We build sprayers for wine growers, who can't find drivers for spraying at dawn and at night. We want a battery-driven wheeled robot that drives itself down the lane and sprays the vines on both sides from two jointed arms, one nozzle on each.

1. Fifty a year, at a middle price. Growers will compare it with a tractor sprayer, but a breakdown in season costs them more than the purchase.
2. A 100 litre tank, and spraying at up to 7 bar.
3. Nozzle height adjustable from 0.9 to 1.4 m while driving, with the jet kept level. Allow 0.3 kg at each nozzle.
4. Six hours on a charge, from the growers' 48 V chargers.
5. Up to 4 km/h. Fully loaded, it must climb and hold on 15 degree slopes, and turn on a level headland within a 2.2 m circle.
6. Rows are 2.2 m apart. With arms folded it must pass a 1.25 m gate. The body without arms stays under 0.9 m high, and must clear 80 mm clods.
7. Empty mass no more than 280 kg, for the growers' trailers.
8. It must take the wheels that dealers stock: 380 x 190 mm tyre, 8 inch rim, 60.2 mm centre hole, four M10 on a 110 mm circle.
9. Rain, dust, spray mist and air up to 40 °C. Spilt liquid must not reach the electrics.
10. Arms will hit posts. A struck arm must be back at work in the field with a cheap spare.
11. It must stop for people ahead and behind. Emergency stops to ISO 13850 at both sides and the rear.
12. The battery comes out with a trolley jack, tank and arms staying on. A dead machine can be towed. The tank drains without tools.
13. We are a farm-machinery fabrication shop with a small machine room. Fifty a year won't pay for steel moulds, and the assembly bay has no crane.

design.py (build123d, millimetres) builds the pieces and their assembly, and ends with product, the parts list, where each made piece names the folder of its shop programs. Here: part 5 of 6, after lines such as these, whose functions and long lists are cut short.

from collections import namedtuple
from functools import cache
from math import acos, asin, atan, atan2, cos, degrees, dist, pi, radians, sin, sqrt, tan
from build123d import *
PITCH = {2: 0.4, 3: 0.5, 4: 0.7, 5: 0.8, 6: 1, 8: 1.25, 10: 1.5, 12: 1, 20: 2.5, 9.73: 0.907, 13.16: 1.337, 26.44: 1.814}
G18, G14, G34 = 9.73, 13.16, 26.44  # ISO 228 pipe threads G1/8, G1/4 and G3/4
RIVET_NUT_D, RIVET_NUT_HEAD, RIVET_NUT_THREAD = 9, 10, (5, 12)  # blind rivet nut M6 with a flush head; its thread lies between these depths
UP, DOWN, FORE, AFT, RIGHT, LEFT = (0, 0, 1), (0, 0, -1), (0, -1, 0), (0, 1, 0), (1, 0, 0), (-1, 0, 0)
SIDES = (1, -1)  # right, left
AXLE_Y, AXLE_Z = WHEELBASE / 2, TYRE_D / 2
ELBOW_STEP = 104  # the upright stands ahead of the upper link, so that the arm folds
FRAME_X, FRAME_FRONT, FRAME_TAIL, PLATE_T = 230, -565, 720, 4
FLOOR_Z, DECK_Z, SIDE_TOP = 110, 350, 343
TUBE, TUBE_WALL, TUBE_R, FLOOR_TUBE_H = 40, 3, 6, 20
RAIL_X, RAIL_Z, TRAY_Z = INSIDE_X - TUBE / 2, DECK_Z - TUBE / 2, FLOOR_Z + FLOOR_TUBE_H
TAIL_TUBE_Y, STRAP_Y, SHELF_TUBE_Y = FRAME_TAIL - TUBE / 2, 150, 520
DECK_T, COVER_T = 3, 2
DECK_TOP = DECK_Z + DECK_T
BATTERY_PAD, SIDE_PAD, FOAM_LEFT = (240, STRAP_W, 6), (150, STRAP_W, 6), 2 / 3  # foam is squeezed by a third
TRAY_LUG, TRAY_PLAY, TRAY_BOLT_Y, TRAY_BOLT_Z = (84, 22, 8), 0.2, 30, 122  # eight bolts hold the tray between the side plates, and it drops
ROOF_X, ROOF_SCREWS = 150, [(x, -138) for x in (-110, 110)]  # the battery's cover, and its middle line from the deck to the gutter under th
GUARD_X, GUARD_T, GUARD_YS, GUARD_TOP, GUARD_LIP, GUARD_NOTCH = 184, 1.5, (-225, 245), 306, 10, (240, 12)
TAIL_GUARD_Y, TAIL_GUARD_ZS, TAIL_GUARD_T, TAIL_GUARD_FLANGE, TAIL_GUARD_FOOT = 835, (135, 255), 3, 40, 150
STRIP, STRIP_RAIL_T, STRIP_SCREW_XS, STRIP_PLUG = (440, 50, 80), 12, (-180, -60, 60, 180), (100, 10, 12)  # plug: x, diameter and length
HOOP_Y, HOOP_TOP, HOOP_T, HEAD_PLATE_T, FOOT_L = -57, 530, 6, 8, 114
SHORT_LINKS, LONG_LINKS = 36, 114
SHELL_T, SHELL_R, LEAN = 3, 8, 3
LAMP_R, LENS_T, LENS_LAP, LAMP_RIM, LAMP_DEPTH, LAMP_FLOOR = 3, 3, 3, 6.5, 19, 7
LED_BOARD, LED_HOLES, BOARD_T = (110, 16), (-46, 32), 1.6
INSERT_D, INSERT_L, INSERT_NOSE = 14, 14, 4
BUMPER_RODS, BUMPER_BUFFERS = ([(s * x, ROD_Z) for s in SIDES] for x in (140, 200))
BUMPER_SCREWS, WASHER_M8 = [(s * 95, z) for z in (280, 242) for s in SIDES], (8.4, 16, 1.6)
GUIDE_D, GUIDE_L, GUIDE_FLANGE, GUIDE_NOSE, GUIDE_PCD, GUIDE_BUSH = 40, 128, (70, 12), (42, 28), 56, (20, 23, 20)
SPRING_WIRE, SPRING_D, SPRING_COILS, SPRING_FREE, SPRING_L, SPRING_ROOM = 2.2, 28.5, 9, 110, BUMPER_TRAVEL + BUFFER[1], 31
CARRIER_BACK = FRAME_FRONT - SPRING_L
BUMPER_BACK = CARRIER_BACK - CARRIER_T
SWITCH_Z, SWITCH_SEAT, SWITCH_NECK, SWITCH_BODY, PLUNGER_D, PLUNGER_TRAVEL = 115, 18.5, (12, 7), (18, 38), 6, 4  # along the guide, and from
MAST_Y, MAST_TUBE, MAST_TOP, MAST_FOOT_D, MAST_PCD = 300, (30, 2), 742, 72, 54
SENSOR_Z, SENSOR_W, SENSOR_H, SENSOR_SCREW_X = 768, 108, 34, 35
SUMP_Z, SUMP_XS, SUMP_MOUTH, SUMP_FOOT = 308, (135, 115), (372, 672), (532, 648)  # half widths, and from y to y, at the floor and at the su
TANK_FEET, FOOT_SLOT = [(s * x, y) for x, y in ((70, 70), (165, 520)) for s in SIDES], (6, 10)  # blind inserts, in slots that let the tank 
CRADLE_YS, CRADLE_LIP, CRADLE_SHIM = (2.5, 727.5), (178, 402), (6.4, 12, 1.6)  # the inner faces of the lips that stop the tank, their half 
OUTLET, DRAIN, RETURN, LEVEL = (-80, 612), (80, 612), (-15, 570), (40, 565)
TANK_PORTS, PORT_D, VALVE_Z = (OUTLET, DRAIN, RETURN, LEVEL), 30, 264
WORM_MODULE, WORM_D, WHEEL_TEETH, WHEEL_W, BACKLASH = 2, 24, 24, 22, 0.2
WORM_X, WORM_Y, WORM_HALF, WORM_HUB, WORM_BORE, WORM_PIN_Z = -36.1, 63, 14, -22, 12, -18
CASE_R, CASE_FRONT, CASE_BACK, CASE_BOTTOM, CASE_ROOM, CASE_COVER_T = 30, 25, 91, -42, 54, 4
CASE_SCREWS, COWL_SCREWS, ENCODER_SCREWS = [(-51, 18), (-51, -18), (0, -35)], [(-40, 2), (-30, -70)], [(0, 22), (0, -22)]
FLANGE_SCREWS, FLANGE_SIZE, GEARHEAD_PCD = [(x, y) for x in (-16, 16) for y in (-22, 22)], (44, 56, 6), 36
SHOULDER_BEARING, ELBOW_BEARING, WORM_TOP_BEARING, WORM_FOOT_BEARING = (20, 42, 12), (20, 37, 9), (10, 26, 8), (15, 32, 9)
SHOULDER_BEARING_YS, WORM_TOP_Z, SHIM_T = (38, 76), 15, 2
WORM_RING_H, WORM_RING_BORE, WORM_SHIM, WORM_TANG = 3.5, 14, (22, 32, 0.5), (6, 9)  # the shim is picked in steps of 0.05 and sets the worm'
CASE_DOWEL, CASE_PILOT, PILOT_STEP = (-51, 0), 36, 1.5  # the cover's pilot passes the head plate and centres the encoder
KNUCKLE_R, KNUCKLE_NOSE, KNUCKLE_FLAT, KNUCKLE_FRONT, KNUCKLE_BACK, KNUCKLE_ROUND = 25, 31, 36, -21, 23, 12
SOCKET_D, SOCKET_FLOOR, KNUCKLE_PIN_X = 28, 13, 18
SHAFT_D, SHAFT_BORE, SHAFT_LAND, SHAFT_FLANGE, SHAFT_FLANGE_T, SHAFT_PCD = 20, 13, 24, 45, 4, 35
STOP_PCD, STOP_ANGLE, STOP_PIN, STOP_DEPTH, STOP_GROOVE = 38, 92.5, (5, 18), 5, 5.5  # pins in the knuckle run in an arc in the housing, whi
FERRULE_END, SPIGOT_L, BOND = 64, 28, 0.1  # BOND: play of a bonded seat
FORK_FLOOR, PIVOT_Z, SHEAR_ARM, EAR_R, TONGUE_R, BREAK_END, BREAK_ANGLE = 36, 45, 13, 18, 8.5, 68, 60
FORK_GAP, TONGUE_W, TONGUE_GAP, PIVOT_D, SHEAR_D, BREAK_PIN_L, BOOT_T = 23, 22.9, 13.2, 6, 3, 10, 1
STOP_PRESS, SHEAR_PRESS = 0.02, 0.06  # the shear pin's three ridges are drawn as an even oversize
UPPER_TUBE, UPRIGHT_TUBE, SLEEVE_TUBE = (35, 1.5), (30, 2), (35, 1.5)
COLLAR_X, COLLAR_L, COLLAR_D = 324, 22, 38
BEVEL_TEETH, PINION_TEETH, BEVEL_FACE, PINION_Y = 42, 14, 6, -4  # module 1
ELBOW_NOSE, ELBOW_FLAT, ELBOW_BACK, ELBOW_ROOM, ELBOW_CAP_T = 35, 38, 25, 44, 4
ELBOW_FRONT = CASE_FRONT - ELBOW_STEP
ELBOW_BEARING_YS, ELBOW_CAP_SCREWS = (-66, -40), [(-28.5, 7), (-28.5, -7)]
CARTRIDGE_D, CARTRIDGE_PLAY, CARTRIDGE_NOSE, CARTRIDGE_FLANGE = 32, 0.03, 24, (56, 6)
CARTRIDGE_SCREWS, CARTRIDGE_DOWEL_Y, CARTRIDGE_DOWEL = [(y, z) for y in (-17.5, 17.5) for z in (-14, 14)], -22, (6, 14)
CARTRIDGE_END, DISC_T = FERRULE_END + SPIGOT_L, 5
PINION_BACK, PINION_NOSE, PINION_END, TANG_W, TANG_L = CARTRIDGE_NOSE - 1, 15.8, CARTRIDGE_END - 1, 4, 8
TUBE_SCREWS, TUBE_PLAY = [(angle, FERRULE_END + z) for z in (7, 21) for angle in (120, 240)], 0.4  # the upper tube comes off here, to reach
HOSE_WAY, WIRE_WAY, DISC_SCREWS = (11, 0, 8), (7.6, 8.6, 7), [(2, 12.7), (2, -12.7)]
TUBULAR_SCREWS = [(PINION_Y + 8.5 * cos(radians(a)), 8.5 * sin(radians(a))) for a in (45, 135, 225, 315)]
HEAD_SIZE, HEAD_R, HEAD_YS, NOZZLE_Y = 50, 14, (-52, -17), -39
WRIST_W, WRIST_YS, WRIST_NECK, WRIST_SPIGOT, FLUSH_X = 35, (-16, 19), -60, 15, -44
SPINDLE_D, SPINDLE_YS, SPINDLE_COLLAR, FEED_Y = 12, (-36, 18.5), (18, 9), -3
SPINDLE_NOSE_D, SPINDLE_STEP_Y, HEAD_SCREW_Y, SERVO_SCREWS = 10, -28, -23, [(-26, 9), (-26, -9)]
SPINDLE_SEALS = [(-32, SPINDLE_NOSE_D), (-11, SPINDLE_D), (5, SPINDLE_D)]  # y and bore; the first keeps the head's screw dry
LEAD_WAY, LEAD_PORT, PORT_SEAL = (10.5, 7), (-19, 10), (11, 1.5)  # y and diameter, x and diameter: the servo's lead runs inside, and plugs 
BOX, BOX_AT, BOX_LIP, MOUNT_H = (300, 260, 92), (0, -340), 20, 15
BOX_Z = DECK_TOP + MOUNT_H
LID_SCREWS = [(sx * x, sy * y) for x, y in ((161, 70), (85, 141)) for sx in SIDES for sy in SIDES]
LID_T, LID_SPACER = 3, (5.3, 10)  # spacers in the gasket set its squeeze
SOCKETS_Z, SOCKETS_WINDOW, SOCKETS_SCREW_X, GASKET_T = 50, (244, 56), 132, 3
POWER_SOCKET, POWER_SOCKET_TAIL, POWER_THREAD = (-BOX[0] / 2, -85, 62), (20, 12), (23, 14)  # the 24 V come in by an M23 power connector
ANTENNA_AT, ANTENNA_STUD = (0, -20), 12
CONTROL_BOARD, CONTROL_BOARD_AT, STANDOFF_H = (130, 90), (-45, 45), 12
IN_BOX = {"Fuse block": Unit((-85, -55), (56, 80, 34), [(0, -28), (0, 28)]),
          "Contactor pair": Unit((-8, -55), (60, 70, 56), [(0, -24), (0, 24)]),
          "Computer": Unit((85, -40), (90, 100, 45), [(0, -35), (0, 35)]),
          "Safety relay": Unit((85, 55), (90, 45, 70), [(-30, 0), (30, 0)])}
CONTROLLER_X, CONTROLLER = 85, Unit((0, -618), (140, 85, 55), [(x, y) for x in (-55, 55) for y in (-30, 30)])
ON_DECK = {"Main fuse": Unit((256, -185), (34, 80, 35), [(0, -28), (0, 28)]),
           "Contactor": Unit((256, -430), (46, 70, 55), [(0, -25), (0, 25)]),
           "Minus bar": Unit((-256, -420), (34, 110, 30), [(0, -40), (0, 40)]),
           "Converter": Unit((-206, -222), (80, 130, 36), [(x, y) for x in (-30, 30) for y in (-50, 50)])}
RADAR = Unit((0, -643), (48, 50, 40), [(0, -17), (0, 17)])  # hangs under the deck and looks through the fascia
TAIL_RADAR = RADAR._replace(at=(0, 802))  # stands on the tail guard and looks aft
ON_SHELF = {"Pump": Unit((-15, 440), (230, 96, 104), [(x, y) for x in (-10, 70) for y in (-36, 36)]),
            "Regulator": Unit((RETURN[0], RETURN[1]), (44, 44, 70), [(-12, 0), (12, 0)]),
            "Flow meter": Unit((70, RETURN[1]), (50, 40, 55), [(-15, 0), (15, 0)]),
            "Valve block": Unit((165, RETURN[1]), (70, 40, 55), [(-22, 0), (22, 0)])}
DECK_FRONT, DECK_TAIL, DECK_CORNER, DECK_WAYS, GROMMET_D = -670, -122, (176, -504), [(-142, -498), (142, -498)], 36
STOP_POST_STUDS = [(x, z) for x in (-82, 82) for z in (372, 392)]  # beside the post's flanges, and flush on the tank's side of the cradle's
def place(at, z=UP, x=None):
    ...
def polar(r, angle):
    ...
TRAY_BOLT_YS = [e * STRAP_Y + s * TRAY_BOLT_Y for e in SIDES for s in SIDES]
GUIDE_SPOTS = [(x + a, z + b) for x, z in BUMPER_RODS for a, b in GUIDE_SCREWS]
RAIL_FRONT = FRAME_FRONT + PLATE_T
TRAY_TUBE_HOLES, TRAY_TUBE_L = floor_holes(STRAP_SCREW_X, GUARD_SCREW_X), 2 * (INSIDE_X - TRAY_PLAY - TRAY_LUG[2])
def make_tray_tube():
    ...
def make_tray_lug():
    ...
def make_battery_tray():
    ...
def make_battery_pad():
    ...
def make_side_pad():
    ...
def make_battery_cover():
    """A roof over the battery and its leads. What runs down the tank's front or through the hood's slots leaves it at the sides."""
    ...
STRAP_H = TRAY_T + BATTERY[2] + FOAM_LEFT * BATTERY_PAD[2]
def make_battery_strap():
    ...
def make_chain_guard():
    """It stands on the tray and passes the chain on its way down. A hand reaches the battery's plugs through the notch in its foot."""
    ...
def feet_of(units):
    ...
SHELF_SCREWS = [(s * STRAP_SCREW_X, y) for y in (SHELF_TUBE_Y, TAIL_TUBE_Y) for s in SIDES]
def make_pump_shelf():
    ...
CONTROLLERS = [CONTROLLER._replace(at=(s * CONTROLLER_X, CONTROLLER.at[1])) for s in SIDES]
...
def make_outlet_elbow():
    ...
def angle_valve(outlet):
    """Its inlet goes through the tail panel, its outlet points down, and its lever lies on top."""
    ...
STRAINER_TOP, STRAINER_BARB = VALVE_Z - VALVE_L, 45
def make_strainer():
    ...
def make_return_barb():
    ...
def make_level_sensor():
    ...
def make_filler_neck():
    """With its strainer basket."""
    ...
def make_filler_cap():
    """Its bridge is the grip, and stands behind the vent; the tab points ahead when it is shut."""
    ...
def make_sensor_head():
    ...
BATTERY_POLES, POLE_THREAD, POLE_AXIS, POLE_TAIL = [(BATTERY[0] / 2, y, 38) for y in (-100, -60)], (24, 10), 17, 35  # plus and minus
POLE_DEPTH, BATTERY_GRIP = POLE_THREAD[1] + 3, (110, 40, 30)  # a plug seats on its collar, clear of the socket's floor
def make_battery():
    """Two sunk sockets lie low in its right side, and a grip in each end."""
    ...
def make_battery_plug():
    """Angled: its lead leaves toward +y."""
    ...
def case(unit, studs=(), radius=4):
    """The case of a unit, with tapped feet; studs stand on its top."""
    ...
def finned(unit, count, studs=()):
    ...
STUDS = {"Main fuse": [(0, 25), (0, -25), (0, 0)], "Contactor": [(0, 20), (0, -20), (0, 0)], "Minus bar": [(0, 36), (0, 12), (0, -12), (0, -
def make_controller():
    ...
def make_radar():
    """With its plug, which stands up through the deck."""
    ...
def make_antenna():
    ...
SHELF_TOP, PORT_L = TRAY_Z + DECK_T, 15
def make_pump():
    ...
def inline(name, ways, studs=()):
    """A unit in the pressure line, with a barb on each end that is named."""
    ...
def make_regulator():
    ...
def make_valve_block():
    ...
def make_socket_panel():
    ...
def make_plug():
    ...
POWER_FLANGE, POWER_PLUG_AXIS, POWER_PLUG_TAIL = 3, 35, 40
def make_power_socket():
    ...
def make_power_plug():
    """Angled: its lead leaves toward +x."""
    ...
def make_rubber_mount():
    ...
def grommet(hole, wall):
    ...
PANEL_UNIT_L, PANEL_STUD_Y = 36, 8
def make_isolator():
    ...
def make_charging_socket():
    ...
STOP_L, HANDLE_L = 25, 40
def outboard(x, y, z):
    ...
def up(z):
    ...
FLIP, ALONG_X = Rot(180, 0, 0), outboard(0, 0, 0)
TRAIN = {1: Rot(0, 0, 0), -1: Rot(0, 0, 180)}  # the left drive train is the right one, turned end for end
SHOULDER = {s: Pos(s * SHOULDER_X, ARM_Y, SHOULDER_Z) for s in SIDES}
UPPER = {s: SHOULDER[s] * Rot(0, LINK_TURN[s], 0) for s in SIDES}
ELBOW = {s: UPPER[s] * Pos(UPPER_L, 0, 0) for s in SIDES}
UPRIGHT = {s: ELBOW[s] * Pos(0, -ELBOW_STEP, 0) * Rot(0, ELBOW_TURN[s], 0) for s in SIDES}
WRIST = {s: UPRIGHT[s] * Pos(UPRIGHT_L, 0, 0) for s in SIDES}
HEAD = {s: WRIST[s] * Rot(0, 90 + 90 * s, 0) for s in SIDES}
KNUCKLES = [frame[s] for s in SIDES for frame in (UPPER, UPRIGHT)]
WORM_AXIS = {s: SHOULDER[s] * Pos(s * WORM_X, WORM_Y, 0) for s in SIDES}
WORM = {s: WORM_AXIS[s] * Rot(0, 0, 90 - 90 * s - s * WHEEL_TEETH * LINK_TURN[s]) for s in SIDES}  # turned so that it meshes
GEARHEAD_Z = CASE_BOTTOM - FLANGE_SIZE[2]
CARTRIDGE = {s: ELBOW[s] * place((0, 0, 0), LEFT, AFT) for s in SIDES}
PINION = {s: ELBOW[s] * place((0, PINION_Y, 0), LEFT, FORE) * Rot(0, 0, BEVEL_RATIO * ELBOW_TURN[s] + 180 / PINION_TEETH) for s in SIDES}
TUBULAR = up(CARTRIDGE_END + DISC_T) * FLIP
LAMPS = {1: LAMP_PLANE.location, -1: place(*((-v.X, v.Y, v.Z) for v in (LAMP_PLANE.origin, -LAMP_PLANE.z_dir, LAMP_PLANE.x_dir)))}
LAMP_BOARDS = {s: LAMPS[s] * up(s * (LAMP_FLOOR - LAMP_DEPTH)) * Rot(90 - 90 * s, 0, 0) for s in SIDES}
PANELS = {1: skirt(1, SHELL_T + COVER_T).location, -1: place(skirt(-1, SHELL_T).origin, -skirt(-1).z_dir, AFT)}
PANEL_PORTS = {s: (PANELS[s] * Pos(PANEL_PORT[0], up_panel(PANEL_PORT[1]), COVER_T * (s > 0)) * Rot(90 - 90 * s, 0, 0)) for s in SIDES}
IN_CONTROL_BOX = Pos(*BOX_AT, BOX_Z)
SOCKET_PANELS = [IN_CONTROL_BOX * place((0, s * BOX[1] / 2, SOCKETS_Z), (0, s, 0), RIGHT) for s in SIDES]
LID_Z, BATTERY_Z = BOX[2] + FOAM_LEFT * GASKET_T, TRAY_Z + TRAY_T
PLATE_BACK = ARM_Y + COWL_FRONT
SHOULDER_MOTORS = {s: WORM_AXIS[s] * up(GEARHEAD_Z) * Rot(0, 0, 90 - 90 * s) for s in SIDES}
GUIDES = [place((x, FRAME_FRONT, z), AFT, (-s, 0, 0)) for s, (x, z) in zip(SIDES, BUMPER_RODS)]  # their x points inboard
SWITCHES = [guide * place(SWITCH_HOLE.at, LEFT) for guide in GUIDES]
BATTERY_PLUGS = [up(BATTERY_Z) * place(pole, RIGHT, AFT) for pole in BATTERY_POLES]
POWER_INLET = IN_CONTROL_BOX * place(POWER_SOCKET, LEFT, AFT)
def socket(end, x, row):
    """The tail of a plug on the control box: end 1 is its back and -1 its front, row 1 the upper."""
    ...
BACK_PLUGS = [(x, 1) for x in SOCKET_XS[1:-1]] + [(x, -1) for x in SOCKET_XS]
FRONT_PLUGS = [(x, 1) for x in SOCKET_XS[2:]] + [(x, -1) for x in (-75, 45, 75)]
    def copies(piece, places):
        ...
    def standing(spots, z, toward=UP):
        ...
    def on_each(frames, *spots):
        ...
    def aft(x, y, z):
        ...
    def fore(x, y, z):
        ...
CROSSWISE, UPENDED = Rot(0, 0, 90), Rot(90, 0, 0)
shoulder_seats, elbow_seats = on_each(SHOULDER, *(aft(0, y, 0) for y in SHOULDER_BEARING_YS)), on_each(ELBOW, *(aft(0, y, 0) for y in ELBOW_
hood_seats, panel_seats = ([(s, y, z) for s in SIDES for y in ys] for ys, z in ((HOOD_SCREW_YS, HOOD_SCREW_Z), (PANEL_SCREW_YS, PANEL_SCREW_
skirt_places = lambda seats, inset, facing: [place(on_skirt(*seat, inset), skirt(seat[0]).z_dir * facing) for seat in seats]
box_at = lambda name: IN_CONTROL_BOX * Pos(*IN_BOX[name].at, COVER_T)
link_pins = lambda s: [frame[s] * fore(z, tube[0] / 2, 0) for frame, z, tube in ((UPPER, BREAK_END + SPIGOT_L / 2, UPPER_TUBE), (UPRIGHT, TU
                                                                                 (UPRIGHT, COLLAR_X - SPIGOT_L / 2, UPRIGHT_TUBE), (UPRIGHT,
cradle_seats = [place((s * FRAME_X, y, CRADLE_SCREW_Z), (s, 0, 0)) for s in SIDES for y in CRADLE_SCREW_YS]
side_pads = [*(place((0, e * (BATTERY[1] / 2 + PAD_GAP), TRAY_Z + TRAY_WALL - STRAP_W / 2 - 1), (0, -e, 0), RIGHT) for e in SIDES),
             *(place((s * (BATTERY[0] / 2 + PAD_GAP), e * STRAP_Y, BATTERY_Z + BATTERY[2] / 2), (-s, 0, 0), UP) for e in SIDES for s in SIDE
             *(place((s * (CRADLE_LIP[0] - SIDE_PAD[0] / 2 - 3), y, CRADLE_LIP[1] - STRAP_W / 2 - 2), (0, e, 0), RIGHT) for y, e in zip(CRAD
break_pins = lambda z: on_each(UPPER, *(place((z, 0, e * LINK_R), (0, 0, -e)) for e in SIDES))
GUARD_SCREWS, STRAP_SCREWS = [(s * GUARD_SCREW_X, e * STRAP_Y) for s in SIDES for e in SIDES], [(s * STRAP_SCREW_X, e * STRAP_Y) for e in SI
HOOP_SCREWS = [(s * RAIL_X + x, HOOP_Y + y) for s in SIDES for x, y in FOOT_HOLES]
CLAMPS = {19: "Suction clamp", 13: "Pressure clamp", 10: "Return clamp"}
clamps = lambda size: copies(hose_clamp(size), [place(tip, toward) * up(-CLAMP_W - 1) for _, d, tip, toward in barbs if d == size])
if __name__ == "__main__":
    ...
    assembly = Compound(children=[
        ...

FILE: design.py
        *copies(chain(AXLE_Y), on_each(TRAIN, outboard(LONG_CHAIN_X, 0, 0))),  # Long chain
        *copies(make_chain_guard(), on_each(TRAIN, up(TRAY_Z))),  # Chain guard
        *copies(button_screw(6, 16), standing(GUARD_SCREWS, TRAY_Z + GUARD_T)),  # Guard screw

        up(TRAY_Z) * make_battery_tray(),  # Battery tray-1
        *copies(make_tray_tube(), [Pos(0, y, FLOOR_Z + FLOOR_TUBE_H / 2) * CROSSWISE for y in (-STRAP_Y, STRAP_Y)]),  # Tray tube
        *copies(make_tray_lug(), [TRAIN[s] * outboard(TRAY_TUBE_L / 2, s * y, FLOOR_Z) for s in SIDES for y in (-STRAP_Y, STRAP_Y)]),  # Tray lug
        *copies(hex_bolt(8, 16), on_each(TRAIN, *(outboard(FRAME_X, y, TRAY_BOLT_Z) for y in TRAY_BOLT_YS))),  # Tray bolt
        up(BATTERY_Z) * make_battery(),  # Battery-1
        *copies(make_battery_plug(), BATTERY_PLUGS),  # Battery plug
        *copies(make_battery_pad(), [Pos(0, s * STRAP_Y, TRAY_Z + STRAP_H - BATTERY_PAD[2]) for s in SIDES]),  # Battery pad
        *copies(make_side_pad(), side_pads),  # Side pad
        *copies(make_battery_strap(), [Pos(0, s * STRAP_Y, TRAY_Z) for s in SIDES]),  # Battery strap
        *copies(cap_screw(6, 16), standing(STRAP_SCREWS, BATTERY_Z)),  # Strap screw
        make_battery_cover(),  # Battery cover-1
        *copies(button_screw(5, 10), standing(ROOF_SCREWS, DECK_TOP + SHELL_T)),  # Cover screw
        up(TRAY_Z) * make_pump_shelf(),  # Pump shelf-1
        *copies(button_screw(6, 16), standing(SHELF_SCREWS, SHELF_TOP)),  # Shelf screw
        Pos(*ON_SHELF["Pump"].at, SHELF_TOP) * make_pump(),  # Pump-1
        Pos(*ON_SHELF["Regulator"].at, SHELF_TOP) * make_regulator(),  # Regulator-1
        Pos(*ON_SHELF["Flow meter"].at, SHELF_TOP) * inline("Flow meter", SIDES),  # Flow meter-1
        Pos(*ON_SHELF["Valve block"].at, SHELF_TOP) * make_valve_block(),  # Valve block-1
        *copies(button_screw(5, 10), standing(feet_of(ON_SHELF.values()), TRAY_Z, DOWN)),  # Plumbing screw
        *clamps(19),  # Suction clamp
        *clamps(13),  # Pressure clamp
        *clamps(10),  # Return clamp

        make_front_deck(),  # Front deck-1
        *copies(button_screw(6, 16), standing(DECK_SCREWS, DECK_TOP)),  # Deck screw
        *copies(clinch_nut(), standing(LAMP_FEET + ROOF_SCREWS, DECK_Z, DOWN) + skirt_places(panel_seats, SHELL_T + COVER_T + DECK_T, -1)),  # Deck nut
        *copies(grommet(GROMMET_D, DECK_T), standing(DECK_WAYS, DECK_Z)),  # Grommet
        *copies(make_controller(), [Pos(*unit.at, DECK_TOP) for unit in CONTROLLERS]),  # Motor controller
        Pos(*ON_DECK["Main fuse"].at, DECK_TOP) * case(ON_DECK["Main fuse"], STUDS["Main fuse"]),  # Main fuse-1
        Pos(*ON_DECK["Contactor"].at, DECK_TOP) * case(ON_DECK["Contactor"], STUDS["Contactor"], 15),  # Contactor-1
        Pos(*ON_DECK["Minus bar"].at, DECK_TOP) * case(ON_DECK["Minus bar"], STUDS["Minus bar"]),  # Minus bar-1
        Pos(*ON_DECK["Converter"].at, DECK_TOP) * finned(ON_DECK["Converter"], 8),  # Converter-1
        *copies(make_radar(), [Pos(*RADAR.at, DECK_Z) * FLIP, Pos(*TAIL_RADAR.at, TAIL_GUARD_ZS[1])]),  # Radar
        *copies(button_screw(5, 10), standing(feet_of([RADAR]), DECK_TOP) + standing(feet_of([TAIL_RADAR]), TAIL_GUARD_ZS[1] - TAIL_GUARD_T, DOWN)),  # Radar screw
        *copies(button_screw(5, 10), standing(feet_of([*CONTROLLERS, *ON_DECK.values()]), DECK_Z, DOWN)),  # Power screw
        *copies(make_rubber_mount(), standing(MOUNTS, DECK_TOP)),  # Rubber mount
        *copies(button_screw(6, 8), standing(MOUNTS, DECK_Z, DOWN) + standing(MOUNTS, BOX_Z + COVER_T)),  # Mount screw
        IN_CONTROL_BOX * make_control_box(),  # Control box-1
        IN_CONTROL_BOX * up(BOX[2] - COVER_T) * make_box_rim(),  # Box rim-1
        *copies(clinch_nut(), on_each([IN_CONTROL_BOX], *standing(LID_SCREWS, BOX[2] - COVER_T, DOWN))),  # Box nut
        *copies(bush(3, 4.2, STANDOFF_H), on_each([IN_CONTROL_BOX], *standing(STANDOFFS, 0))),  # Standoff
        IN_CONTROL_BOX * Pos(*CONTROL_BOARD_AT, STANDOFF_H) * make_control_board(),  # Control board-1
        *copies(button_screw(3, 8), on_each([IN_CONTROL_BOX], *standing(STANDOFFS, STANDOFF_H + BOARD_T))),  # Board screw
        box_at("Fuse block") * case(IN_BOX["Fuse block"]),  # Fuse block-1
        box_at("Contactor pair") * case(IN_BOX["Contactor pair"]),  # Contactor pair-1
        box_at("Computer") * finned(IN_BOX["Computer"], 8),  # Computer-1
        box_at("Safety relay") * case(IN_BOX["Safety relay"]),  # Safety relay-1
        *copies(button_screw(5, 10), on_each([IN_CONTROL_BOX], *standing(feet_of(IN_BOX.values()), 0, DOWN))),  # Box unit screw
        *copies(make_socket_panel(), SOCKET_PANELS),  # Socket panel
        *copies(button_screw(5, 10), on_each(SOCKET_PANELS, *(Pos(s * SOCKETS_SCREW_X, 0, -COVER_T) * FLIP for s in SIDES))),  # Socket screw
        *copies(make_plug(), [place(socket(end, x, row), (0, end, 0)) * up(-PLUG_L) for end, plugs in zip(SIDES, (BACK_PLUGS, FRONT_PLUGS)) for x, row in plugs]),  # Plug
        POWER_INLET * make_power_socket(),  # Power socket-1
        POWER_INLET * up(-COVER_T) * FLIP * nut(POWER_SOCKET_TAIL[0], 24, 5),  # Power socket nut-1
        POWER_INLET * make_power_plug(),  # Power plug-1
        IN_CONTROL_BOX * up(BOX[2]) * make_box_gasket(),  # Box gasket-1
        *copies(bush(*LID_SPACER, LID_Z - BOX[2]), on_each([IN_CONTROL_BOX], *standing(LID_SCREWS, BOX[2]))),  # Lid spacer
        IN_CONTROL_BOX * up(LID_Z) * make_box_lid(),  # Box lid-1
        IN_CONTROL_BOX * Pos(*ANTENNA_AT, LID_Z + LID_T) * make_antenna(),  # Antenna-1
        IN_CONTROL_BOX * Pos(*ANTENNA_AT, LID_Z) * FLIP * nut(ANTENNA_STUD, 17, 4),  # Antenna nut-1
        *copies(button_screw(5, 10), on_each([IN_CONTROL_BOX], *standing(LID_SCREWS, LID_Z + LID_T))),  # Lid screw

        make_bumper(),  # Bumper-1
        *copies(make_insert(), [fore(x, BUMPER_BACK, z) for x, z in BUMPER_SCREWS] + standing(TANK_FEET, DECK_TOP)),  # Insert
        fore(0, CARRIER_BACK, 0) * make_bumper_carrier(),  # Bumper carrier-1
        *copies(bush(*WASHER_M8), [aft(x, CARRIER_BACK, z) for x, z in BUMPER_SCREWS]),  # Bumper washer
        *copies(hex_bolt(8, 20), [aft(x, CARRIER_BACK + WASHER_M8[2], z) for x, z in BUMPER_SCREWS]),  # Bumper bolt
        *copies(make_bumper_rod(), on_each(GUIDES, up(-SPRING_L))),  # Bumper rod
        *copies(cap_screw(10, 25), [fore(x, BUMPER_BACK, z) for x, z in BUMPER_RODS]),  # Rod screw
        *copies(make_bumper_guide(), GUIDES),  # Bumper guide
        *copies(bush(GUIDE_BUSH[0] + 0.08, GUIDE_BUSH[1] + 0.05, GUIDE_BUSH[2]), on_each(GUIDES, *map(up, GUIDE_BUSH_ZS))),  # Guide bush
        *copies(cap_screw(6, 16), [aft(x, RAIL_FRONT, z) for x, z in GUIDE_SPOTS]),  # Guide screw
        *copies(make_bumper_spring(), [fore(x, FRAME_FRONT, z) for x, z in BUMPER_RODS]),  # Bumper spring
        *copies(make_buffer(), [fore(x, FRAME_FRONT, z) for x, z in BUMPER_BUFFERS]),  # Buffer
        *copies(button_screw(8, 12), [aft(x, RAIL_FRONT, z) for x, z in BUMPER_BUFFERS]),  # Buffer screw
        *copies(make_bumper_switch(), SWITCHES),  # Bumper switch
        *copies(make_switch_plunger(), SWITCHES),  # Switch plunger
        *copies(make_side_panel(), PANELS.values()),  # Side panel
        *copies(clinch_nut(), skirt_places(hood_seats, SHELL_T + COVER_T, -1)),  # Panel nut
        *copies(button_screw(5, 10), skirt_places(panel_seats, SHELL_T, 1)),  # Panel screw
        PANEL_PORTS[1] * make_isolator(),  # Isolator-1
        PANEL_PORTS[-1] * make_charging_socket(),  # Charging socket-1
        *copies(nut(30, 36, 6), on_each(PANEL_PORTS, up(-COVER_T) * FLIP)),  # Port nut
        make_fascia(),  # Fascia-1
        make_badge(),  # Badge-1
        *copies(make_lamp_lens(), [LAMPS[s] * up(-s * LENS_T / 2) for s in SIDES]),  # Lamp lens
        Location() * make_right_lamp_housing(),  # Right lamp housing-1
        make_left_lamp_housing(),  # Left lamp housing-1
        *copies(make_lamp_board(), LAMP_BOARDS.values()),  # Lamp board
        *copies(tapping_screw(2.9, 6.5), on_each(LAMP_BOARDS, *(Pos(x, 0, BOARD_T) for x in LED_HOLES))),  # Lamp board screw
        *copies(cap_screw(5, 16), standing(LAMP_FEET, DECK_TOP + 8)),  # Fascia screw
        make_hood(),  # Hood-1
        *copies(button_screw(5, 10), skirt_places(hood_seats, 0, 1)),  # Hood screw

        make_tank_cradle(),  # Tank cradle-1
        *copies(bush(*CRADLE_SHIM), cradle_seats),  # Cradle shim
        *copies(button_screw(6, 16), on_each(cradle_seats, up(CRADLE_X - FRAME_X))),  # Cradle screw
        *copies(clinch_stud(12), [aft(x, CRADLE_YS[1], z) for x, z in STOP_POST_STUDS]),  # Cradle stud
        make_stop_post(),  # Stop post-1
        *copies(nut(5, 8, 4.7, 1.5), [aft(x, CRADLE_BACK + COVER_T, z) for x, z in STOP_POST_STUDS]),  # Stop post nut
        make_tank(),  # Tank-1
        *copies(bush(*WASHER_M8), standing(TANK_FEET, DECK_Z, DOWN)),  # Tank washer
        *copies(hex_bolt(8, 16), standing(TANK_FEET, DECK_Z - WASHER_M8[2], DOWN)),  # Tank bolt
        FILLER.location * make_filler_neck(),  # Filler neck-1
        FILLER.location * make_filler_cap(),  # Filler cap-1
        *copies(make_tank_boss(), standing(TANK_PORTS, SUMP_Z)),  # Tank boss
        *copies(make_outlet_elbow(), [Pos(x, y, PORT_Z) for x, y in (OUTLET, DRAIN)]),  # Outlet elbow
        Pos(OUTLET[0], VALVE_Y, VALVE_Z) * angle_valve(G34),  # Shut-off valve-1
        Pos(DRAIN[0], VALVE_Y, VALVE_Z) * angle_valve(22),  # Drain cock-1
        *copies(nut(G34, 34, 6), [fore(x, FRAME_TAIL, VALVE_Z) for x, _ in (OUTLET, DRAIN)]),  # Valve nut
        Pos(OUTLET[0], VALVE_Y, STRAINER_TOP) * make_strainer(),  # Strainer-1
        Pos(*RETURN, PORT_Z) * make_return_barb(),  # Return barb-1
        Pos(*LEVEL, PORT_Z) * make_level_sensor(),  # Level sensor-1
        Pos(0, MAST_Y, DECK_TOP) * make_mast_foot(),  # Mast foot-1
        *copies(button_screw(6, 10), standing([(x, MAST_Y + y) for x, y in MAST_SCREWS], DECK_Z, DOWN)),  # Mast screw
        Pos(0, MAST_Y, DECK_TOP + MAST_FOOT_T) * make_mast(),  # Mast-1
        aft(0, MAST_Y - MAST_TUBE[0] / 2, DECK_TOP + MAST_FOOT_T + MAST_PIN_Z) * dowel(4, PIN_L),  # Mast pin-1
        aft(0, MAST_Y - SENSOR_HUB_R, MAST_TOP - SENSOR_SOCKET / 2) * dowel(4, 10),  # Sensor pin-1
        Pos(0, MAST_Y, MAST_TOP) * make_sensor_base(),  # Sensor base-1
        aft(0, MAST_Y + MAST_TUBE[0] / 2 + 6, MAST_TOP - SENSOR_SOCKET / 2) * set_screw(6, 6),  # Sensor set screw-1
        Pos(0, MAST_Y, SENSOR_Z) * make_sensor_head(),  # Sensor head-1
        *copies(cap_screw(5, 30), standing([(s * SENSOR_SCREW_X, MAST_Y) for s in SIDES], MAST_TOP + 2, DOWN)),  # Sensor screw

        *copies(make_hoop_foot(), [Pos(s * RAIL_X, HOOP_Y, DECK_Z) for s in SIDES]),  # Hoop foot
        *copies(make_hoop_post(), [Pos(s * RAIL_X, HOOP_Y, HOOP_TOP - POST_H / 2) * UPENDED for s in SIDES]),  # Hoop post
        Pos(0, HOOP_Y, HOOP_TOP - TUBE / 2) * CROSSWISE * make_hoop_bar(),  # Hoop bar-1
        fore(0, PLATE_BACK, 0) * make_head_plate(),  # Head plate-1
        *copies(cap_screw(6, 20), standing(HOOP_SCREWS, DECK_Z + HOOP_T)),  # Hoop screw
        SHOULDER[1] * make_right_gearcase(),  # Right gearcase-1
        SHOULDER[-1] * make_left_gearcase(),  # Left gearcase-1
        SHOULDER[1] * make_right_case_cover(),  # Right case cover-1
        SHOULDER[-1] * make_left_case_cover(),  # Left case cover-1
        SHOULDER[1] * make_right_cowl(),  # Right cowl-1
        SHOULDER[-1] * make_left_cowl(),  # Left cowl-1

        *copies(cap_screw(5, 20), [aft(x, PLATE_BACK, z) for x, z in at_shoulders(CASE_SCREWS)]),  # Gearcase screw
        *copies(dowel(5, 20), [fore(x, PLATE_BACK, z) for x, z in at_shoulders([CASE_DOWEL])]),  # Case dowel
        *copies(cap_screw(4, 12), [aft(x, PLATE_BACK + COWL_SEAT, z) for x, z in at_shoulders(COWL_SCREWS)]),  # Cowl screw
        *copies(make_encoder(), on_each(SHOULDER, aft(0, COWL_FRONT, 0))),  # Encoder
        *copies(bush(SHAFT_D + 0.05, 28, 9), on_each(UPPER, aft(0, COWL_FRONT + 0.5, 0))),  # Encoder ring
        *copies(cap_screw(3, 16), [aft(x, PLATE_BACK + 10, z) for x, z in at_shoulders(ENCODER_SCREWS)]),  # Encoder screw
        *copies(bearing_ring(SHOULDER_BEARING, True), shoulder_seats),  # Shoulder bearing outer
        *copies(bearing_ring(SHOULDER_BEARING, False), shoulder_seats),  # Shoulder bearing inner
        *copies(lip_seal(SHAFT_LAND, SEAL_D, 7), on_each(SHOULDER, fore(0, CASE_FRONT + STOP_DEPTH + 7, 0))),  # Shoulder seal
        *copies(make_worm(), WORM.values()),  # Worm
        *copies(make_worm_shaft(), WORM.values()),  # Worm shaft
        *copies(dowel(4, 18), on_each(WORM, place((-9, 0, WORM_PIN_Z), RIGHT))),  # Worm pin
        *copies(bearing_ring(WORM_TOP_BEARING, True), on_each(WORM, up(WORM_TOP_Z))),  # Worm top bearing outer
        *copies(bearing_ring(WORM_TOP_BEARING, False), on_each(WORM, up(WORM_TOP_Z))),  # Worm top bearing inner
        *copies(bearing_ring(WORM_FOOT_BEARING, True), on_each(WORM, up(WORM_SHIM_Z + WORM_SHIM[2]))),  # Worm foot bearing outer
        *copies(bearing_ring(WORM_FOOT_BEARING, False), on_each(WORM, up(WORM_SHIM_Z + WORM_SHIM[2]))),  # Worm foot bearing inner
        *copies(bush(*WORM_SHIM), on_each(WORM_AXIS, up(WORM_SHIM_Z))),  # Worm shim
        *copies(make_worm_ring(), on_each(WORM_AXIS, up(CASE_BOTTOM))),  # Worm ring
        *copies(make_worm_cap(), on_each(WORM_AXIS, up(WORM_CAP_Z))),  # Worm cap
        *copies(make_motor_flange(), on_each(WORM_AXIS, up(GEARHEAD_Z))),  # Motor flange
        *copies(cap_screw(4, 14), on_each(WORM_AXIS, *standing(FLANGE_SCREWS, GEARHEAD_Z, DOWN))),  # Flange screw
        *copies(make_shoulder_motor(), SHOULDER_MOTORS.values()),  # Shoulder motor
        *copies(make_shoulder_motor_shaft(), on_each(WORM, up(GEARHEAD_Z))),  # Shoulder motor shaft
        *copies(countersunk_screw(4, 12), on_each(WORM_AXIS, *standing(GEARHEAD_SCREWS, CASE_BOTTOM))),  # Gearhead screw
        *copies(make_shoulder_shaft(), on_each(UPPER, ALONG_Y)),  # Shoulder shaft
        *copies(make_worm_wheel(), on_each(UPPER, aft(0, WORM_Y, 0))),  # Worm wheel
        *copies(parallel_key(SHOULDER_KEY[2], 4, SHOULDER_KEY[1]), on_each(UPPER, aft(SHAFT_KEY_FLOOR, SHOULDER_KEY[0], 0))),  # Shoulder key
        *copies(bush(SHAFT_D + 0.1, SHAFT_LAND, SHIM_T), on_each(UPPER, aft(0, CASE_FLOOR, 0), aft(0, WORM_Y + WHEEL_W / 2, 0))),  # Shoulder spacer
        *copies(circlip(), on_each(UPPER, aft(0, SHOULDER_CLIP, 0))),  # Shoulder circlip
        *copies(make_knuckle(), KNUCKLES),  # Knuckle
        *copies(countersunk_screw(4, 12), on_each(KNUCKLES, *(aft(x, KNUCKLE_BACK, z) for x, z in SHAFT_SCREWS))),  # Shaft screw
        *copies(dowel(4, 12), on_each(KNUCKLES, aft(KNUCKLE_PIN_X, PIN_FLOOR, 0))),  # Knuckle pin
        *copies(dowel(STOP_PIN[0] + STOP_PRESS, STOP_PIN[1]), [frame * aft(x, STOP_PIN_Y, z) for k, s in enumerate(SIDES) for frame, (x, z) in zip((UPPER[s], UPPER[s], UPRIGHT[s]), (*STOP_SPOTS, STOP_SPOTS[k]))]),  # Stop pin
        *copies(make_knuckle_plug(), on_each(KNUCKLES, aft(0, KNUCKLE_FRONT, 0))),  # Knuckle plug
        *copies(make_hose_swivel(), KNUCKLES),  # Hose swivel
        *copies(make_break_back_fork(), on_each(UPPER, ALONG_X)),  # Break-back fork
        *copies(dowel(PIVOT_D, BREAK_PIN_L), break_pins(PIVOT_Z)),  # Pivot pin
        *copies(dowel(SHEAR_D + SHEAR_PRESS, BREAK_PIN_L), break_pins(PIVOT_Z + SHEAR_ARM)),  # Shear pin
        *copies(bush(2 * LINK_R - 0.2, 2 * LINK_R - 0.2 + 2 * BOOT_T, BREAK_END - KNUCKLE_NOSE - 1), on_each(UPPER, ALONG_X * up(KNUCKLE_NOSE + 0.5))),  # Boot
        *copies(make_upper_ferrule(), on_each(UPPER, ALONG_X)),  # Upper ferrule
        *copies(make_upper_tube(), on_each(UPPER, ALONG_X * up(BREAK_END))),  # Upper tube
        *copies(dowel(4, PIN_L), [spot for s in SIDES for spot in link_pins(s)]),  # Tube pin
        *copies(button_screw(4, 6), on_each(CARTRIDGE, *(place((*polar(UPPER_TUBE[0] / 2, angle), z), (*polar(1, angle), 0)) for angle, z in TUBE_SCREWS))),  # Tube screw

        *copies(make_pinion_cartridge(), CARTRIDGE.values()),  # Pinion cartridge
        *copies(dowel(*CARTRIDGE_DOWEL), on_each(CARTRIDGE, Pos(CARTRIDGE_DOWEL_Y, 0, FLANGE_BACK) * FLIP)),  # Cartridge pin
        *copies(cap_screw(5, 16), on_each(CARTRIDGE, *standing(CARTRIDGE_SCREWS, FLANGE_BACK))),  # Cartridge screw
        *copies(make_flanged_bush(), on_each(PINION, up(CARTRIDGE_NOSE))),  # Flanged bush
        *copies(bush(BUSH[0], BUSH[1] + BUSH_PRESS, BUSH[2]), on_each(PINION, up(CARTRIDGE_END - TANG_L - BUSH[2] - 2))),  # Plain bush
        *copies(make_bevel_pinion(), PINION.values()),  # Bevel pinion
        *copies(make_motor_disc(), on_each(CARTRIDGE, up(CARTRIDGE_END))),  # Motor disc
        *copies(bush(WIRE_WAY[2] - 1, WIRE_WAY[2] + 0.04, DISC_T), on_each(CARTRIDGE, Pos(*WIRE_WAY[:2], CARTRIDGE_END))),  # Cable bush
        *copies(bush(HOSE_WAY[2] - 1, HOSE_WAY[2] + 0.04, DISC_T), on_each(CARTRIDGE, Pos(*HOSE_WAY[:2], CARTRIDGE_END))),  # Hose bush
        *copies(cap_screw(3, 12), on_each(CARTRIDGE, *standing(DISC_SCREWS, CARTRIDGE_END + DISC_T))),  # Disc screw
        *copies(make_elbow_motor(), on_each(CARTRIDGE, Pos(PINION_Y, 0) * TUBULAR)),  # Elbow motor
        *copies(make_elbow_motor_shaft(), on_each(PINION, TUBULAR)),  # Elbow motor shaft
        *copies(cap_screw(2, 6), on_each(CARTRIDGE, *standing(TUBULAR_SCREWS, CARTRIDGE_END + DISC_RECESSES[0].depth, DOWN))),  # Elbow motor screw
        *copies(make_elbow_housing(), ELBOW.values()),  # Elbow housing
        *copies(make_weep_plug(), [ELBOW[s] * place(hole.at, hole.along) * FLIP for s, hole in zip(SIDES, WEEP_HOLES)]),  # Weep plug
        *copies(make_elbow_cap(), ELBOW.values()),  # Elbow cap
        *copies(o_ring(*CAP_SEAL), on_each(ELBOW, aft(0, CAP_SEAL_Y, 0))),  # Cap O-ring
        *copies(button_screw(3, 10), on_each(ELBOW, *(aft(x, ELBOW_BACK + ELBOW_CAP_T, z) for x, z in ELBOW_CAP_SCREWS))),  # Cap screw
        *copies(bearing_ring(ELBOW_BEARING, True), elbow_seats),  # Elbow bearing outer
        *copies(bearing_ring(ELBOW_BEARING, False), elbow_seats),  # Elbow bearing inner
        *copies(lip_seal(SHAFT_LAND, ELBOW_BEARING[1], 7), on_each(ELBOW, fore(0, ELBOW_FRONT + STOP_DEPTH + 7, 0))),  # Elbow seal
        *copies(make_elbow_shaft(), on_each(UPRIGHT, ALONG_Y)),  # Elbow shaft
        *copies(make_bevel_wheel(), on_each(UPRIGHT, fore(0, ELBOW_STEP + PINION_Y, 0))),  # Bevel wheel
        *copies(parallel_key(ELBOW_KEY[2], 4, ELBOW_KEY[1]), on_each(UPRIGHT, aft(SHAFT_KEY_FLOOR, ELBOW_KEY[0], 0))),  # Elbow key
        *copies(bush(SHAFT_D + 0.1, SHAFT_LAND, SHIM_T), on_each(UPRIGHT, aft(0, ELBOW_STEP + ELBOW_FLOOR, 0))),  # Elbow spacer
        *copies(circlip(), on_each(UPRIGHT, aft(0, ELBOW_CLIP, 0))),  # Elbow circlip
        *copies(make_upright_ferrule(), on_each(UPRIGHT, ALONG_X)),  # Upright ferrule
        *copies(make_upright_tube(), on_each(UPRIGHT, ALONG_X * up(FERRULE_END))),  # Upright tube
        *copies(make_collar(), on_each(UPRIGHT, ALONG_X * up(COLLAR_X))),  # Collar
        *copies(make_sleeve(), on_each(UPRIGHT, ALONG_X * up(SLEEVE_X))),  # Sleeve
        *copies(button_screw(3, 8), on_each(WRIST, *(place((SLEEVE_SCREW_X, 0, e * SLEEVE_TUBE[0] / 2), (0, 0, e)) for e in SIDES))),  # Sleeve screw
        WRIST[1] * make_right_wrist(),  # Right wrist-1
        WRIST[-1] * make_left_wrist(),  # Left wrist-1
        *copies(make_push_fitting(), on_each(WRIST, place((WRIST_FOOT, FEED_Y, 0), LEFT))),  # Hose fitting
        *copies(make_flushing_plug(), [WRIST[s] * place((FLUSH_X, FEED_Y, s * WRIST_W / 2), (0, 0, s)) for s in SIDES]),  # Flushing plug
        *copies(make_servo(), WRIST.values()),  # Head servo
        *copies(o_ring(*PORT_SEAL), on_each(WRIST, aft(LEAD_PORT[0], WRIST_YS[1] - LEAD_POCKETS[1].depth / 2, 0))),  # Servo O-ring
        *copies(make_servo_shaft(), on_each(HEAD, ALONG_Y)),  # Head servo shaft
        *copies(cap_screw(3, 35), on_each(WRIST, *(fore(x, WRIST_YS[0] + WRIST_RECESSES[0].depth, z) for x, z in SERVO_SCREWS))),  # Servo screw
        *copies(make_spindle(), on_each(HEAD, ALONG_Y)),  # Spindle
        *copies(set_screw(3, 6), on_each(HEAD, ALONG_Y * aft(0, 8.5, SERVO_SET_Y))),  # Spindle screw
        *copies(o_ring(7.5, SEAL_CORD), on_each(HEAD, aft(0, SPINDLE_SEALS[0][0], 0))),  # Head O-ring
        *copies(o_ring(9.5, SEAL_CORD), on_each(HEAD, *(aft(0, y, 0) for y, _ in SPINDLE_SEALS[1:]))),  # Spindle O-ring
        *copies(make_nozzle_head(), HEAD.values()),  # Nozzle head
        *copies(set_screw(5, 16), on_each(HEAD, place((0, HEAD_SCREW_Y, -SPINDLE_FLAT[0] - 16), DOWN))),  # Head screw
        *copies(make_nozzle(), on_each(HEAD, Pos(0, NOZZLE_Y, HEAD_SIZE / 2))),  # Nozzle
    ])

    # ======== Pieces

    def made(material, finish, *names):
        return {name: {"folder": name.lower().replace(" ", "_").replace("-", "_"), "material": material, "finish": finish} for name in names}

    def standard(what, *names, **more):
        return {name: {"bought": what, **more} for name in names}

    def unit(what, finish, material, grams, threads=None):
        """grams: for each piece of the unit, by its name."""
        return {name: {"bought": what, "finish": finish, "material": material, "grams": g, **({"threads": threads} if threads and k == 0 else {})} for k, (name, g) in enumerate(grams.items())}

    def thread(d, start, end, male=False, pitch=None):
        return {"male": male, "d": d, "pitch": pitch or PITCH[d], "from": list(start), "to": list(end)}

    def tapped(spots, d, z0, z1):
        return [thread(d, (x, y, z0), (x, y, z1)) for x, y in spots]

    def feet(unit):
        return tapped(unit.screws, 5, 0, 10)

    ALU, SHEET, STEEL, STAINLESS, ACETAL = "aluminium 6061-T6", "aluminium 5052-H32", "mild steel S235", "stainless steel 304", "acetal (POM)"
    FRAME_BLACK, BEIGE, YELLOW, CHARCOAL, FERRULE = "#1c1c1e paint", "#a9a68e paint", "#dcae06", "#4b4858", "#141414 paint"
    WELDED = ["Right side plate", "Left side plate", "Front plate", "Rail", "Cross tube", "Tail cross tube", "Floor tube", "Tail floor tube", "Battery tray", "Tray tube", "Tray lug", "Axle pad", "Hoop foot", "Hoop post", "Hoop bar", "Head plate"]
    G34_MALE = [thread(G34, (0, 0, 0), (0, 0, 14), True)]
    SAFETY_STRIP = "foam safety bumper 24 V on a rail, 440 x 50 x 80, two forced-break contact chains that open at 6 mm, 45 mm of overtravel, IP67"
    BULKHEAD = [thread(G34, (0, VALVE_SEAT, 0), (0, VALVE_SEAT - VALVE_THREAD, 0), True)]
    pieces = {
        **made(STEEL, FRAME_BLACK, *WELDED, "Battery strap", "Chain guard", "Tail guard"),
        **made(STEEL, "zinc steel", "Motor plate", "Motor post", "Jockey pin", "Jockey spacer", "End washer"),
        **made("steel C45", "zinc steel", "Hub"),
        **made("alloy steel 42CrMo4", "steel", "Axle", "Worm shaft"),
        **made("stainless steel 304", "stainless steel", "Bumper spring"),
        **made(SHEET, FRAME_BLACK, "Belly plate", "Tail panel", "Tank cradle", "Stop post", "Control box", "Box rim", "Box lid"),
        **made(SHEET, "#333336 paint", "Side panel"),
        **made(SHEET, "aluminium", "Front deck", "Pump shelf"),
        **made(ALU, "#66666b paint", "Axle housing"),
        **made(ALU, "aluminium", "Motor flange", "Worm ring", "Motor disc", "Mast foot"),
        **made(ALU, "#5c5c60 paint", "Mast", "Sensor base"),
        **made(ALU, YELLOW + " paint", "Right gearcase", "Left gearcase", "Right case cover", "Left case cover"),
        **made(ALU, BEIGE, "Knuckle", "Elbow housing", "Upper tube", "Upright tube", "Sleeve"),
        **made(ALU, FERRULE, "Upright ferrule", "Pinion cartridge", "Collar", "Bumper carrier", "Bumper guide"),
        **made("aluminium 7075-T6", FERRULE, "Break-back fork", "Upper ferrule"),
        **made("alloy steel 42CrMo4", "nickel", "Shoulder shaft", "Elbow shaft", "Bumper rod"),
        **made("stainless steel 303", "stainless steel", "Axle sleeve"),
        **made("stainless steel 316", "stainless steel", "Spindle"),
        **made(ACETAL, "#e6e4d8 plastic", "Nozzle head"),
        **made(ACETAL, "#b4b09c plastic", "Right wrist", "Left wrist"),
        **made("ASA", CHARCOAL + " plastic", "Hood"),
        **made("ASA", "#34323f plastic", "Fascia", "Battery cover"),
        **made("PA12", "#dfe9ee plastic", "Right lamp housing", "Left lamp housing"),
        **made("PA12", "#5b6266 paint", "Badge"),
        **made("PA12", YELLOW + " paint", "Right cowl", "Left cowl"),
        **made("PA12", BEIGE, "Elbow cap"),
        **made("acrylic", "#a5cfe6 plastic", "Lamp lens"),
        **made("HDPE", "#2a2a2b plastic", "Bumper"),
        **made("HDPE", YELLOW + " plastic", "Tank"),
        **made("foam", "black foam", "Box gasket", "Battery pad", "Side pad"),
        **made("FR4", "green", "Control board", "Lamp board"),

        # Every screw that has no lock nut is bought with a nylon locking patch, which the standard names leave out
        **standard("ISO7380 M6x16", "Belly screw", "Tail screw", "Guard screw", "Shelf screw", "Deck screw", "Cradle screw", "Tail guard screw"),
        **standard("ISO7380 M5x10", "Plumbing screw", "Power screw", "Box unit screw", "Socket screw", "Lid screw", "Panel screw", "Hood screw", "Cover screw", "Radar screw", "Strip screw"),
        **{name: {"bought": what} for name, what in {
            "Mast screw": "ISO7380 M6x10", "Mount screw": "ISO7380 M6x8", "Board screw": "ISO7380 M3x8", "Cap screw": "ISO7380 M3x10", "Gearbox screw": "ISO7380 M10x20", "Housing screw": "ISO4762 M8x20",
            "Wheel stud": "ISO4762 M10x30", "Strap screw": "ISO4762 M6x16", "Hoop screw": "ISO4762 M6x20", "Fascia screw": "ISO4762 M5x16", "Sensor screw": "ISO4762 M5x30",
            "Gearcase screw": "ISO4762 M5x20", "Cowl screw": "ISO4762 M4x12", "Flange screw": "ISO4762 M4x14", "Encoder screw": "ISO4762 M3x16", "Disc screw": "ISO4762 M3x12",
            "Servo screw": "ISO4762 M3x35", "Elbow motor screw": "ISO4762 M2x6", "Gearhead screw": "ISO10642 M4x12", "Shaft screw": "ISO10642 M4x12", "End bolt": "ISO4017 M10x20",
            "Motor bolt": "ISO4017 M10x25", "Post screw": "ISO4762 M10x25", "Jockey bolt": "ISO4017 M10x25", "Buffer screw": "ISO7380 M8x12", "Tank bolt": "ISO4017 M8x16", "Sensor set screw": "ISO4026 M6x6",
            "Tube screw": "ISO7380 M4x6", "Head screw": "ISO4026 M5x16", "Spindle screw": "ISO4026 M3x6", "Lamp board screw": "TAPPING 2.9x6.5", "Wheel nut": "ISO7040 M10",
            "Hub nut": "ISO7040 M20", "Slot washer": "ISO7089 M10", "Knuckle pin": "ISO2338 4x12", "Tube pin": "ISO2338 4x6", "Cartridge pin": "ISO2338 6x14",
            "Mast pin": "ISO2338 4x6", "Sensor pin": "ISO2338 4x10", "Case dowel": "ISO2338 5x20", "Worm pin": "ISO2338 4x18", "Pivot pin": "ISO2338 6x10",
            "Bumper washer": "ISO7089 M8", "Tank washer": "ISO7089 M8", "Cradle shim": "ISO7089 M6", "Cradle stud": "STUD M5x12", "Stop post nut": "ISO7040 M5",
            "Bumper bolt": "ISO4017 M8x20", "Rod screw": "ISO4762 M10x25", "Guide screw": "ISO4762 M6x16", "Tray bolt": "ISO4017 M8x16", "Cartridge screw": "ISO4762 M5x16",
            "Sleeve screw": "ISO7380 M3x8", "Standoff": "STANDOFF M3x12"}.items()},
        **{name: {"bought": f"ORING {size}", "material": "rubber FKM"} for name, size in (("Head O-ring", "7.5x1.5"), ("Spindle O-ring", "9.5x1.5"), ("Servo O-ring", "11x1.5"), ("Cap O-ring", "40x2"))},
        **standard("CLINCH M5", "Deck nut", "Box nut", "Panel nut"),
        **standard("hardened dowel pin 5 x 18, 0.02 oversize, stainless", "Stop pin", finish="stainless steel", material="stainless steel 420"),
        **standard("brass grooved pin ISO 8740 3 x 10", "Shear pin", finish="brass", material="brass C360"),
        **standard("heavy washer DIN 7349 21 x 44 x 8", "Hub washer", finish="zinc steel", material=STEEL),
        **standard("shim ring DIN 988 22 x 32 x 0.5", "Worm shim", finish="steel", material="spring steel"),
        **unit("bronze-backed PTFE bush 20 x 23 x 20", "bronze", "phosphor bronze", {"Guide bush": 15}),
        **unit("knurled blind rivet nut M6 with a flush head, for a hole of 9", "zinc steel", STEEL, {"Rivet nut": 3}, tapped([(0, 0)], 6, *(-depth for depth in RIVET_NUT_THREAD))),
        **standard("spacer ring 5.3 x 10 x 2", "Lid spacer", finish="stainless steel", material=STAINLESS),
        **{name: {"bought": f"ear clamp for a hose on a barb of {d}", "finish": "stainless steel", "material": STAINLESS, "grams": 4} for d, name in CLAMPS.items()},
        **standard("BEARING 6004", "Shoulder bearing outer", "Shoulder bearing inner"),
        # The elbow's pair stands back to back, 26 apart, and bears 150 N m of tilt; the worm's pair takes its thrust of 2.5 kN
        **unit("angular contact ball bearing 71904 AC 2RZ, sealed, 20 x 37 x 9", "steel", "bearing steel 100Cr6", {"Elbow bearing outer": 23, "Elbow bearing inner": 12}),
        **unit("angular contact ball bearing 7000 AC, 10 x 26 x 8", "steel", "bearing steel 100Cr6", {"Worm top bearing outer": 13, "Worm top bearing inner": 6}),
        **unit("angular contact ball bearing 7002 AC, 15 x 32 x 9", "steel", "bearing steel 100Cr6", {"Worm foot bearing outer": 20, "Worm foot bearing inner": 10}),
        **unit("ball bearing 6206-2RS, 30 x 62 x 16", "steel", "bearing steel 100Cr6", {"Axle bearing outer": 135, "Axle bearing inner": 65}),
        **unit("shaft seal, double lip, 40 x 62 x 8", "black rubber", "rubber NBR", {"Axle seal": 22}),
        **unit("shaft seal 24 x 35 x 7", "black rubber", "rubber NBR", {"Shoulder seal": 5}),
        **unit("shaft seal 24 x 37 x 7", "black rubber", "rubber NBR", {"Elbow seal": 6}),
        **unit("sealing end cap 22 x 4, rubber on a steel cup", YELLOW + " paint", "rubber NBR", {"Worm cap": 3}),  # painted over in the gearcase's colour, which keeps the sun off it
        **{name: {"bought": f"parallel key DIN 6885 {size}", "finish": "steel", "material": "steel C45"} for name, size in (("Sprocket key", "8x7x28"), ("Hub key", "8x7x32"), ("Shoulder key", "6x4x20"), ("Elbow key", "6x4x18"))},
        **standard("circlip DIN 471 20x1.2", "Shoulder circlip", "Elbow circlip", finish="blackened steel", material="spring steel"),
        **standard("spacer ring 20 x 24 x 2", "Shoulder spacer", "Elbow spacer", finish="steel", material="steel C45"),  # picked in steps of 0.1, to take up the end play
        **unit("flanged bronze bush 10 x 12 x 10", "bronze", "sintered bronze", {"Flanged bush": 3}),
        **unit("bronze bush 10 x 12 x 10", "bronze", "sintered bronze", {"Plain bush": 3}),
        **unit("blind knurled insert M8, 14 x 14", "brass", "brass C360", {"Insert": 12}, [thread(8, (0, 0, 0), (0, 0, INSERT_L - 1))]),

        "Tyre": {"bought": "wheel with pneumatic chevron tyre 380 x 190 on an 8 inch rim", "finish": "#1b1b1b rubber", "material": "rubber NR", "grams": 5200},
        "Rim": {"bought": "wheel with pneumatic chevron tyre 380 x 190 on an 8 inch rim", "finish": "#55565a paint", "material": STEEL, "grams": 2800},
        **unit("sprocket 10B-1, 26 teeth, bore 30 with keyway", "blackened steel", "steel C45", {"Axle sprocket": 1200}),
        **unit("double simplex sprocket 10B-1, 13 teeth, bore 25 with keyway", "blackened steel", "steel C45", {"Motor sprocket": 560}),
        **unit("idler sprocket 10B-1, 13 teeth, on a sealed ball bearing 16 x 40 x 18.3", "blackened steel", "steel C45", {"Jockey sprocket": 210, "Jockey bearing": 35}),
        **unit(f"roller chain 10B-1, {SHORT_LINKS} links", "steel", "steel C45", {"Short chain": 540}),
        **unit(f"roller chain 10B-1, {LONG_LINKS} links", "steel", "steel C45", {"Long chain": 1720}),
        **unit("brushless motor 48 V 1500 W 3000 rpm with 22.5:1 planetary gearbox, 8 N m spring brake with release lever, and encoder", "#3a3d42 paint", ALU, {"Drive motor": 13550, "Drive motor shaft": 450}, tapped(GEARBOX_SCREWS, 10, 0, -16)),
        **unit("brushless gear motor 24 V 50 W 3000 rpm, 50:1 planetary, 42 mm, with CAN driver, IP65", "#2b2b2b paint", "steel C45", {"Shoulder motor": 900, "Shoulder motor shaft": 11}, tapped(GEARHEAD_SCREWS, 4, 0, -10)),
        **unit("tubular gear motor 24 V 20 W, 300:1 planetary of 5.2 N m (6.5 briefly), 22 mm, with brake, slip clutch of 5.6 N m, multi-turn absolute encoder on its output and CAN driver, IP65", "steel", "steel C45", {"Elbow motor": 300, "Elbow motor shaft": 5}, tapped(TUBULAR_FACE, 2, 0, -5)),
        **unit("sealed bus servo 24 V 12 W, 2.5 N m, IP67", "#9d9a88 paint", ALU, {"Head servo": 95, "Head servo shaft": 4}, [thread(3, (x, WRIST_YS[1], z), (x, WRIST_YS[1] + 7, z)) for x, z in SERVO_SCREWS]),
        **unit("hollow-shaft absolute magnetic encoder 5 V, bore 20", "black plastic", ALU, {"Encoder": 35, "Encoder ring": 15}),
        **unit("hardened and ground worm, module 2, single start, pitch diameter 24, bore 12", "steel", "case-hardening steel 16MnCr5", {"Worm": 85}),
        **unit("throated worm wheel in CuSn12Ni, module 2, 24 teeth, bore 20 with keyway", "bronze", "phosphor bronze", {"Worm wheel": 290}),
        **unit("hardened bevel gear, module 1, 42 teeth", "steel", "case-hardening steel 16MnCr5", {"Bevel wheel": 60}),
        **unit("hardened bevel pinion shaft, module 1, 14 teeth, with a ground and slotted shank of 10", "steel", "case-hardening steel 16MnCr5", {"Bevel pinion": 46}),

        **unit("LiFePO4 battery 48 V 100 Ah with protection circuit, thermistors and two touch-proof sockets, IP67", "#24406b plastic", "ABS V0", {"Battery": 42000},
               [thread(POLE_THREAD[0], pole, shifted(pole, x=-POLE_DEPTH), pitch=1.5) for pole in BATTERY_POLES]),
        **unit("keyed single-pole battery plug 150 A, angled, with a screw collar M24, IP67", "orange plastic", "PA6-GF30 V0", {"Battery plug": 70},
               [thread(POLE_THREAD[0], (0, 0, 0), (0, 0, -POLE_THREAD[1]), True, 1.5)]),
        # The boots on the studs of the 48 V parts aren't drawn
        **unit("brushless motor controller 48 V 60 A, CAN, with two-channel safe torque off, a safe speed output, and a brake output on its own 24 V supply, IP65, with a boot on each stud", "aluminium", ALU, {"Motor controller": 900}, feet(CONTROLLER)),
        **unit("sealed fuse block 58 V, IP65, with a boot on each stud: 125 A main fuse, and a 30 A branch fuse on its own stud", "black plastic", "PA6-GF30 V0", {"Main fuse": 140}, feet(ON_DECK["Main fuse"])),
        **unit("contactor 48 V 150 A with precharge, mirror contact, 24 V coil with economiser and fast drop-out, and a 25 A fuse from its live side to a third stud, IP65, with a boot on each stud", "black plastic", "PA6-GF30 V0", {"Contactor": 380}, feet(ON_DECK["Contactor"])),
        **unit("terminal bar 150 A, four studs with a boot on each", "black plastic", "PA6-GF30 V0", {"Minus bar": 180}, feet(ON_DECK["Minus bar"])),
        **unit("battery isolator switch 48 V 150 A, with a boot on each stud", "#8a8c8e plastic", "PA6-GF30 V0", {"Isolator": 130}, [thread(30, (0, 0, 0), (0, 0, -PANEL_UNIT_L), True, 1.5)]),
        **unit("charging socket 58 V 25 A with cap, fuse and a boot on each stud", "#8a8c8e plastic", "PA6-GF30 V0", {"Charging socket": 90}, [thread(30, (0, 0, 0), (0, 0, -PANEL_UNIT_L), True, 1.5)]),
        **unit("panel nut M30 x 1.5", "black plastic", "PA6-GF30", {"Port nut": 4}, [thread(30, (0, 0, 0), (0, 0, 6), pitch=1.5)]),
        **unit("emergency stop button 24 V, two channels, 22 mm, short body, IP67", "red plastic", "PA6-GF30 V0", {"Stop button": 45}, [thread(22, (0, 0, 0), (0, 0, -STOP_L), True, 1.5)]),
        **unit("panel nut M22 x 1.5", "black plastic", "PA6-GF30", {"Stop button nut": 3}, [thread(22, (0, 0, 0), (0, 0, 6), pitch=1.5)]),
        **unit("locking pull handle for a Bowden cable, 22 mm, with two forced-break contacts 24 V that are shut only when it is home, IP67", "red plastic", "PA6-GF30", {"Brake handle": 85}, [thread(22, (0, 0, 0), (0, 0, -HANDLE_L), True, 1.5)]),
        **unit("blue push button 24 V, 22 mm, IP67", "blue plastic", "PA6-GF30 V0", {"Reset button": 30}, [thread(22, (0, 0, 0), (0, 0, -STOP_L), True, 1.5)]),
        **unit("amber LED beacon with sounder 24 V 3 W, 90 dB, for a hole of 22, IP65", "#e08a00 plastic", "PC", {"Beacon": 70}, [thread(22, (0, 0, 0), (0, 0, -STOP_L), True, 1.5)]),
        **unit("ball plunger safety switch 24 V for a side cam, two forced-break contacts that open at 1.5 mm, 4 mm of travel, M12, IP67", "stainless steel", STAINLESS, {"Bumper switch": 60, "Switch plunger": 4},
               [thread(SWITCH_NECK[0], (0, 0, 0), (0, 0, SWITCH_NECK[1]), True)]),
        **unit(SAFETY_STRIP, "aluminium", ALU, {"Strip rail": 300}, tapped([(x, 0) for x in STRIP_SCREW_XS], 5, 0, 10)),

        **unit(SAFETY_STRIP, "black rubber", "foam", {"Safety strip": 250}),
        **unit("scanning safety radar 24 V 5 W, 0 to 4 m, with switchable rectangular fields and two outputs each for slow and stop, IP67", "black plastic", "PBT-GF30", {"Radar": 150}, feet(RADAR)),
        **unit("DC-DC converter 48 V to 24 V, 720 W, limited to 30 A, potted, with leads, IP67", "aluminium", ALU, {"Converter": 750}, feet(ON_DECK["Converter"])),
        **unit("keyed power socket M23, 24 V, two contacts of 30 A a pole, IP67", "nickel", "brass C360", {"Power socket": 45},
               [thread(POWER_SOCKET_TAIL[0], (0, 0, 0), (0, 0, -POWER_SOCKET_TAIL[1]), True, 1.5), thread(POWER_THREAD[0], (0, 0, POWER_FLANGE), (0, 0, POWER_FLANGE + POWER_THREAD[1]), True, 1)]),
        **unit("keyed power plug M23, angled, 24 V, two contacts of 30 A a pole, IP67", "nickel", "brass C360", {"Power plug": 120},
               [thread(POWER_THREAD[0], (0, 0, POWER_FLANGE + 2), (0, 0, POWER_FLANGE + POWER_THREAD[1]), pitch=1)]),
        **unit("thin nut M20 x 1.5", "nickel", "brass C360", {"Power socket nut": 7}, [thread(POWER_SOCKET_TAIL[0], (0, 0, 0), (0, 0, 5), pitch=1.5)]),
        **unit("blade fuse block 24 V with two buses: 3, 2 and 2 A on the first, 10, 4, 4, 3, 3 and 3 A on the second", "black plastic", "PA6 V0", {"Fuse block": 120}, feet(IN_BOX["Fuse block"])),
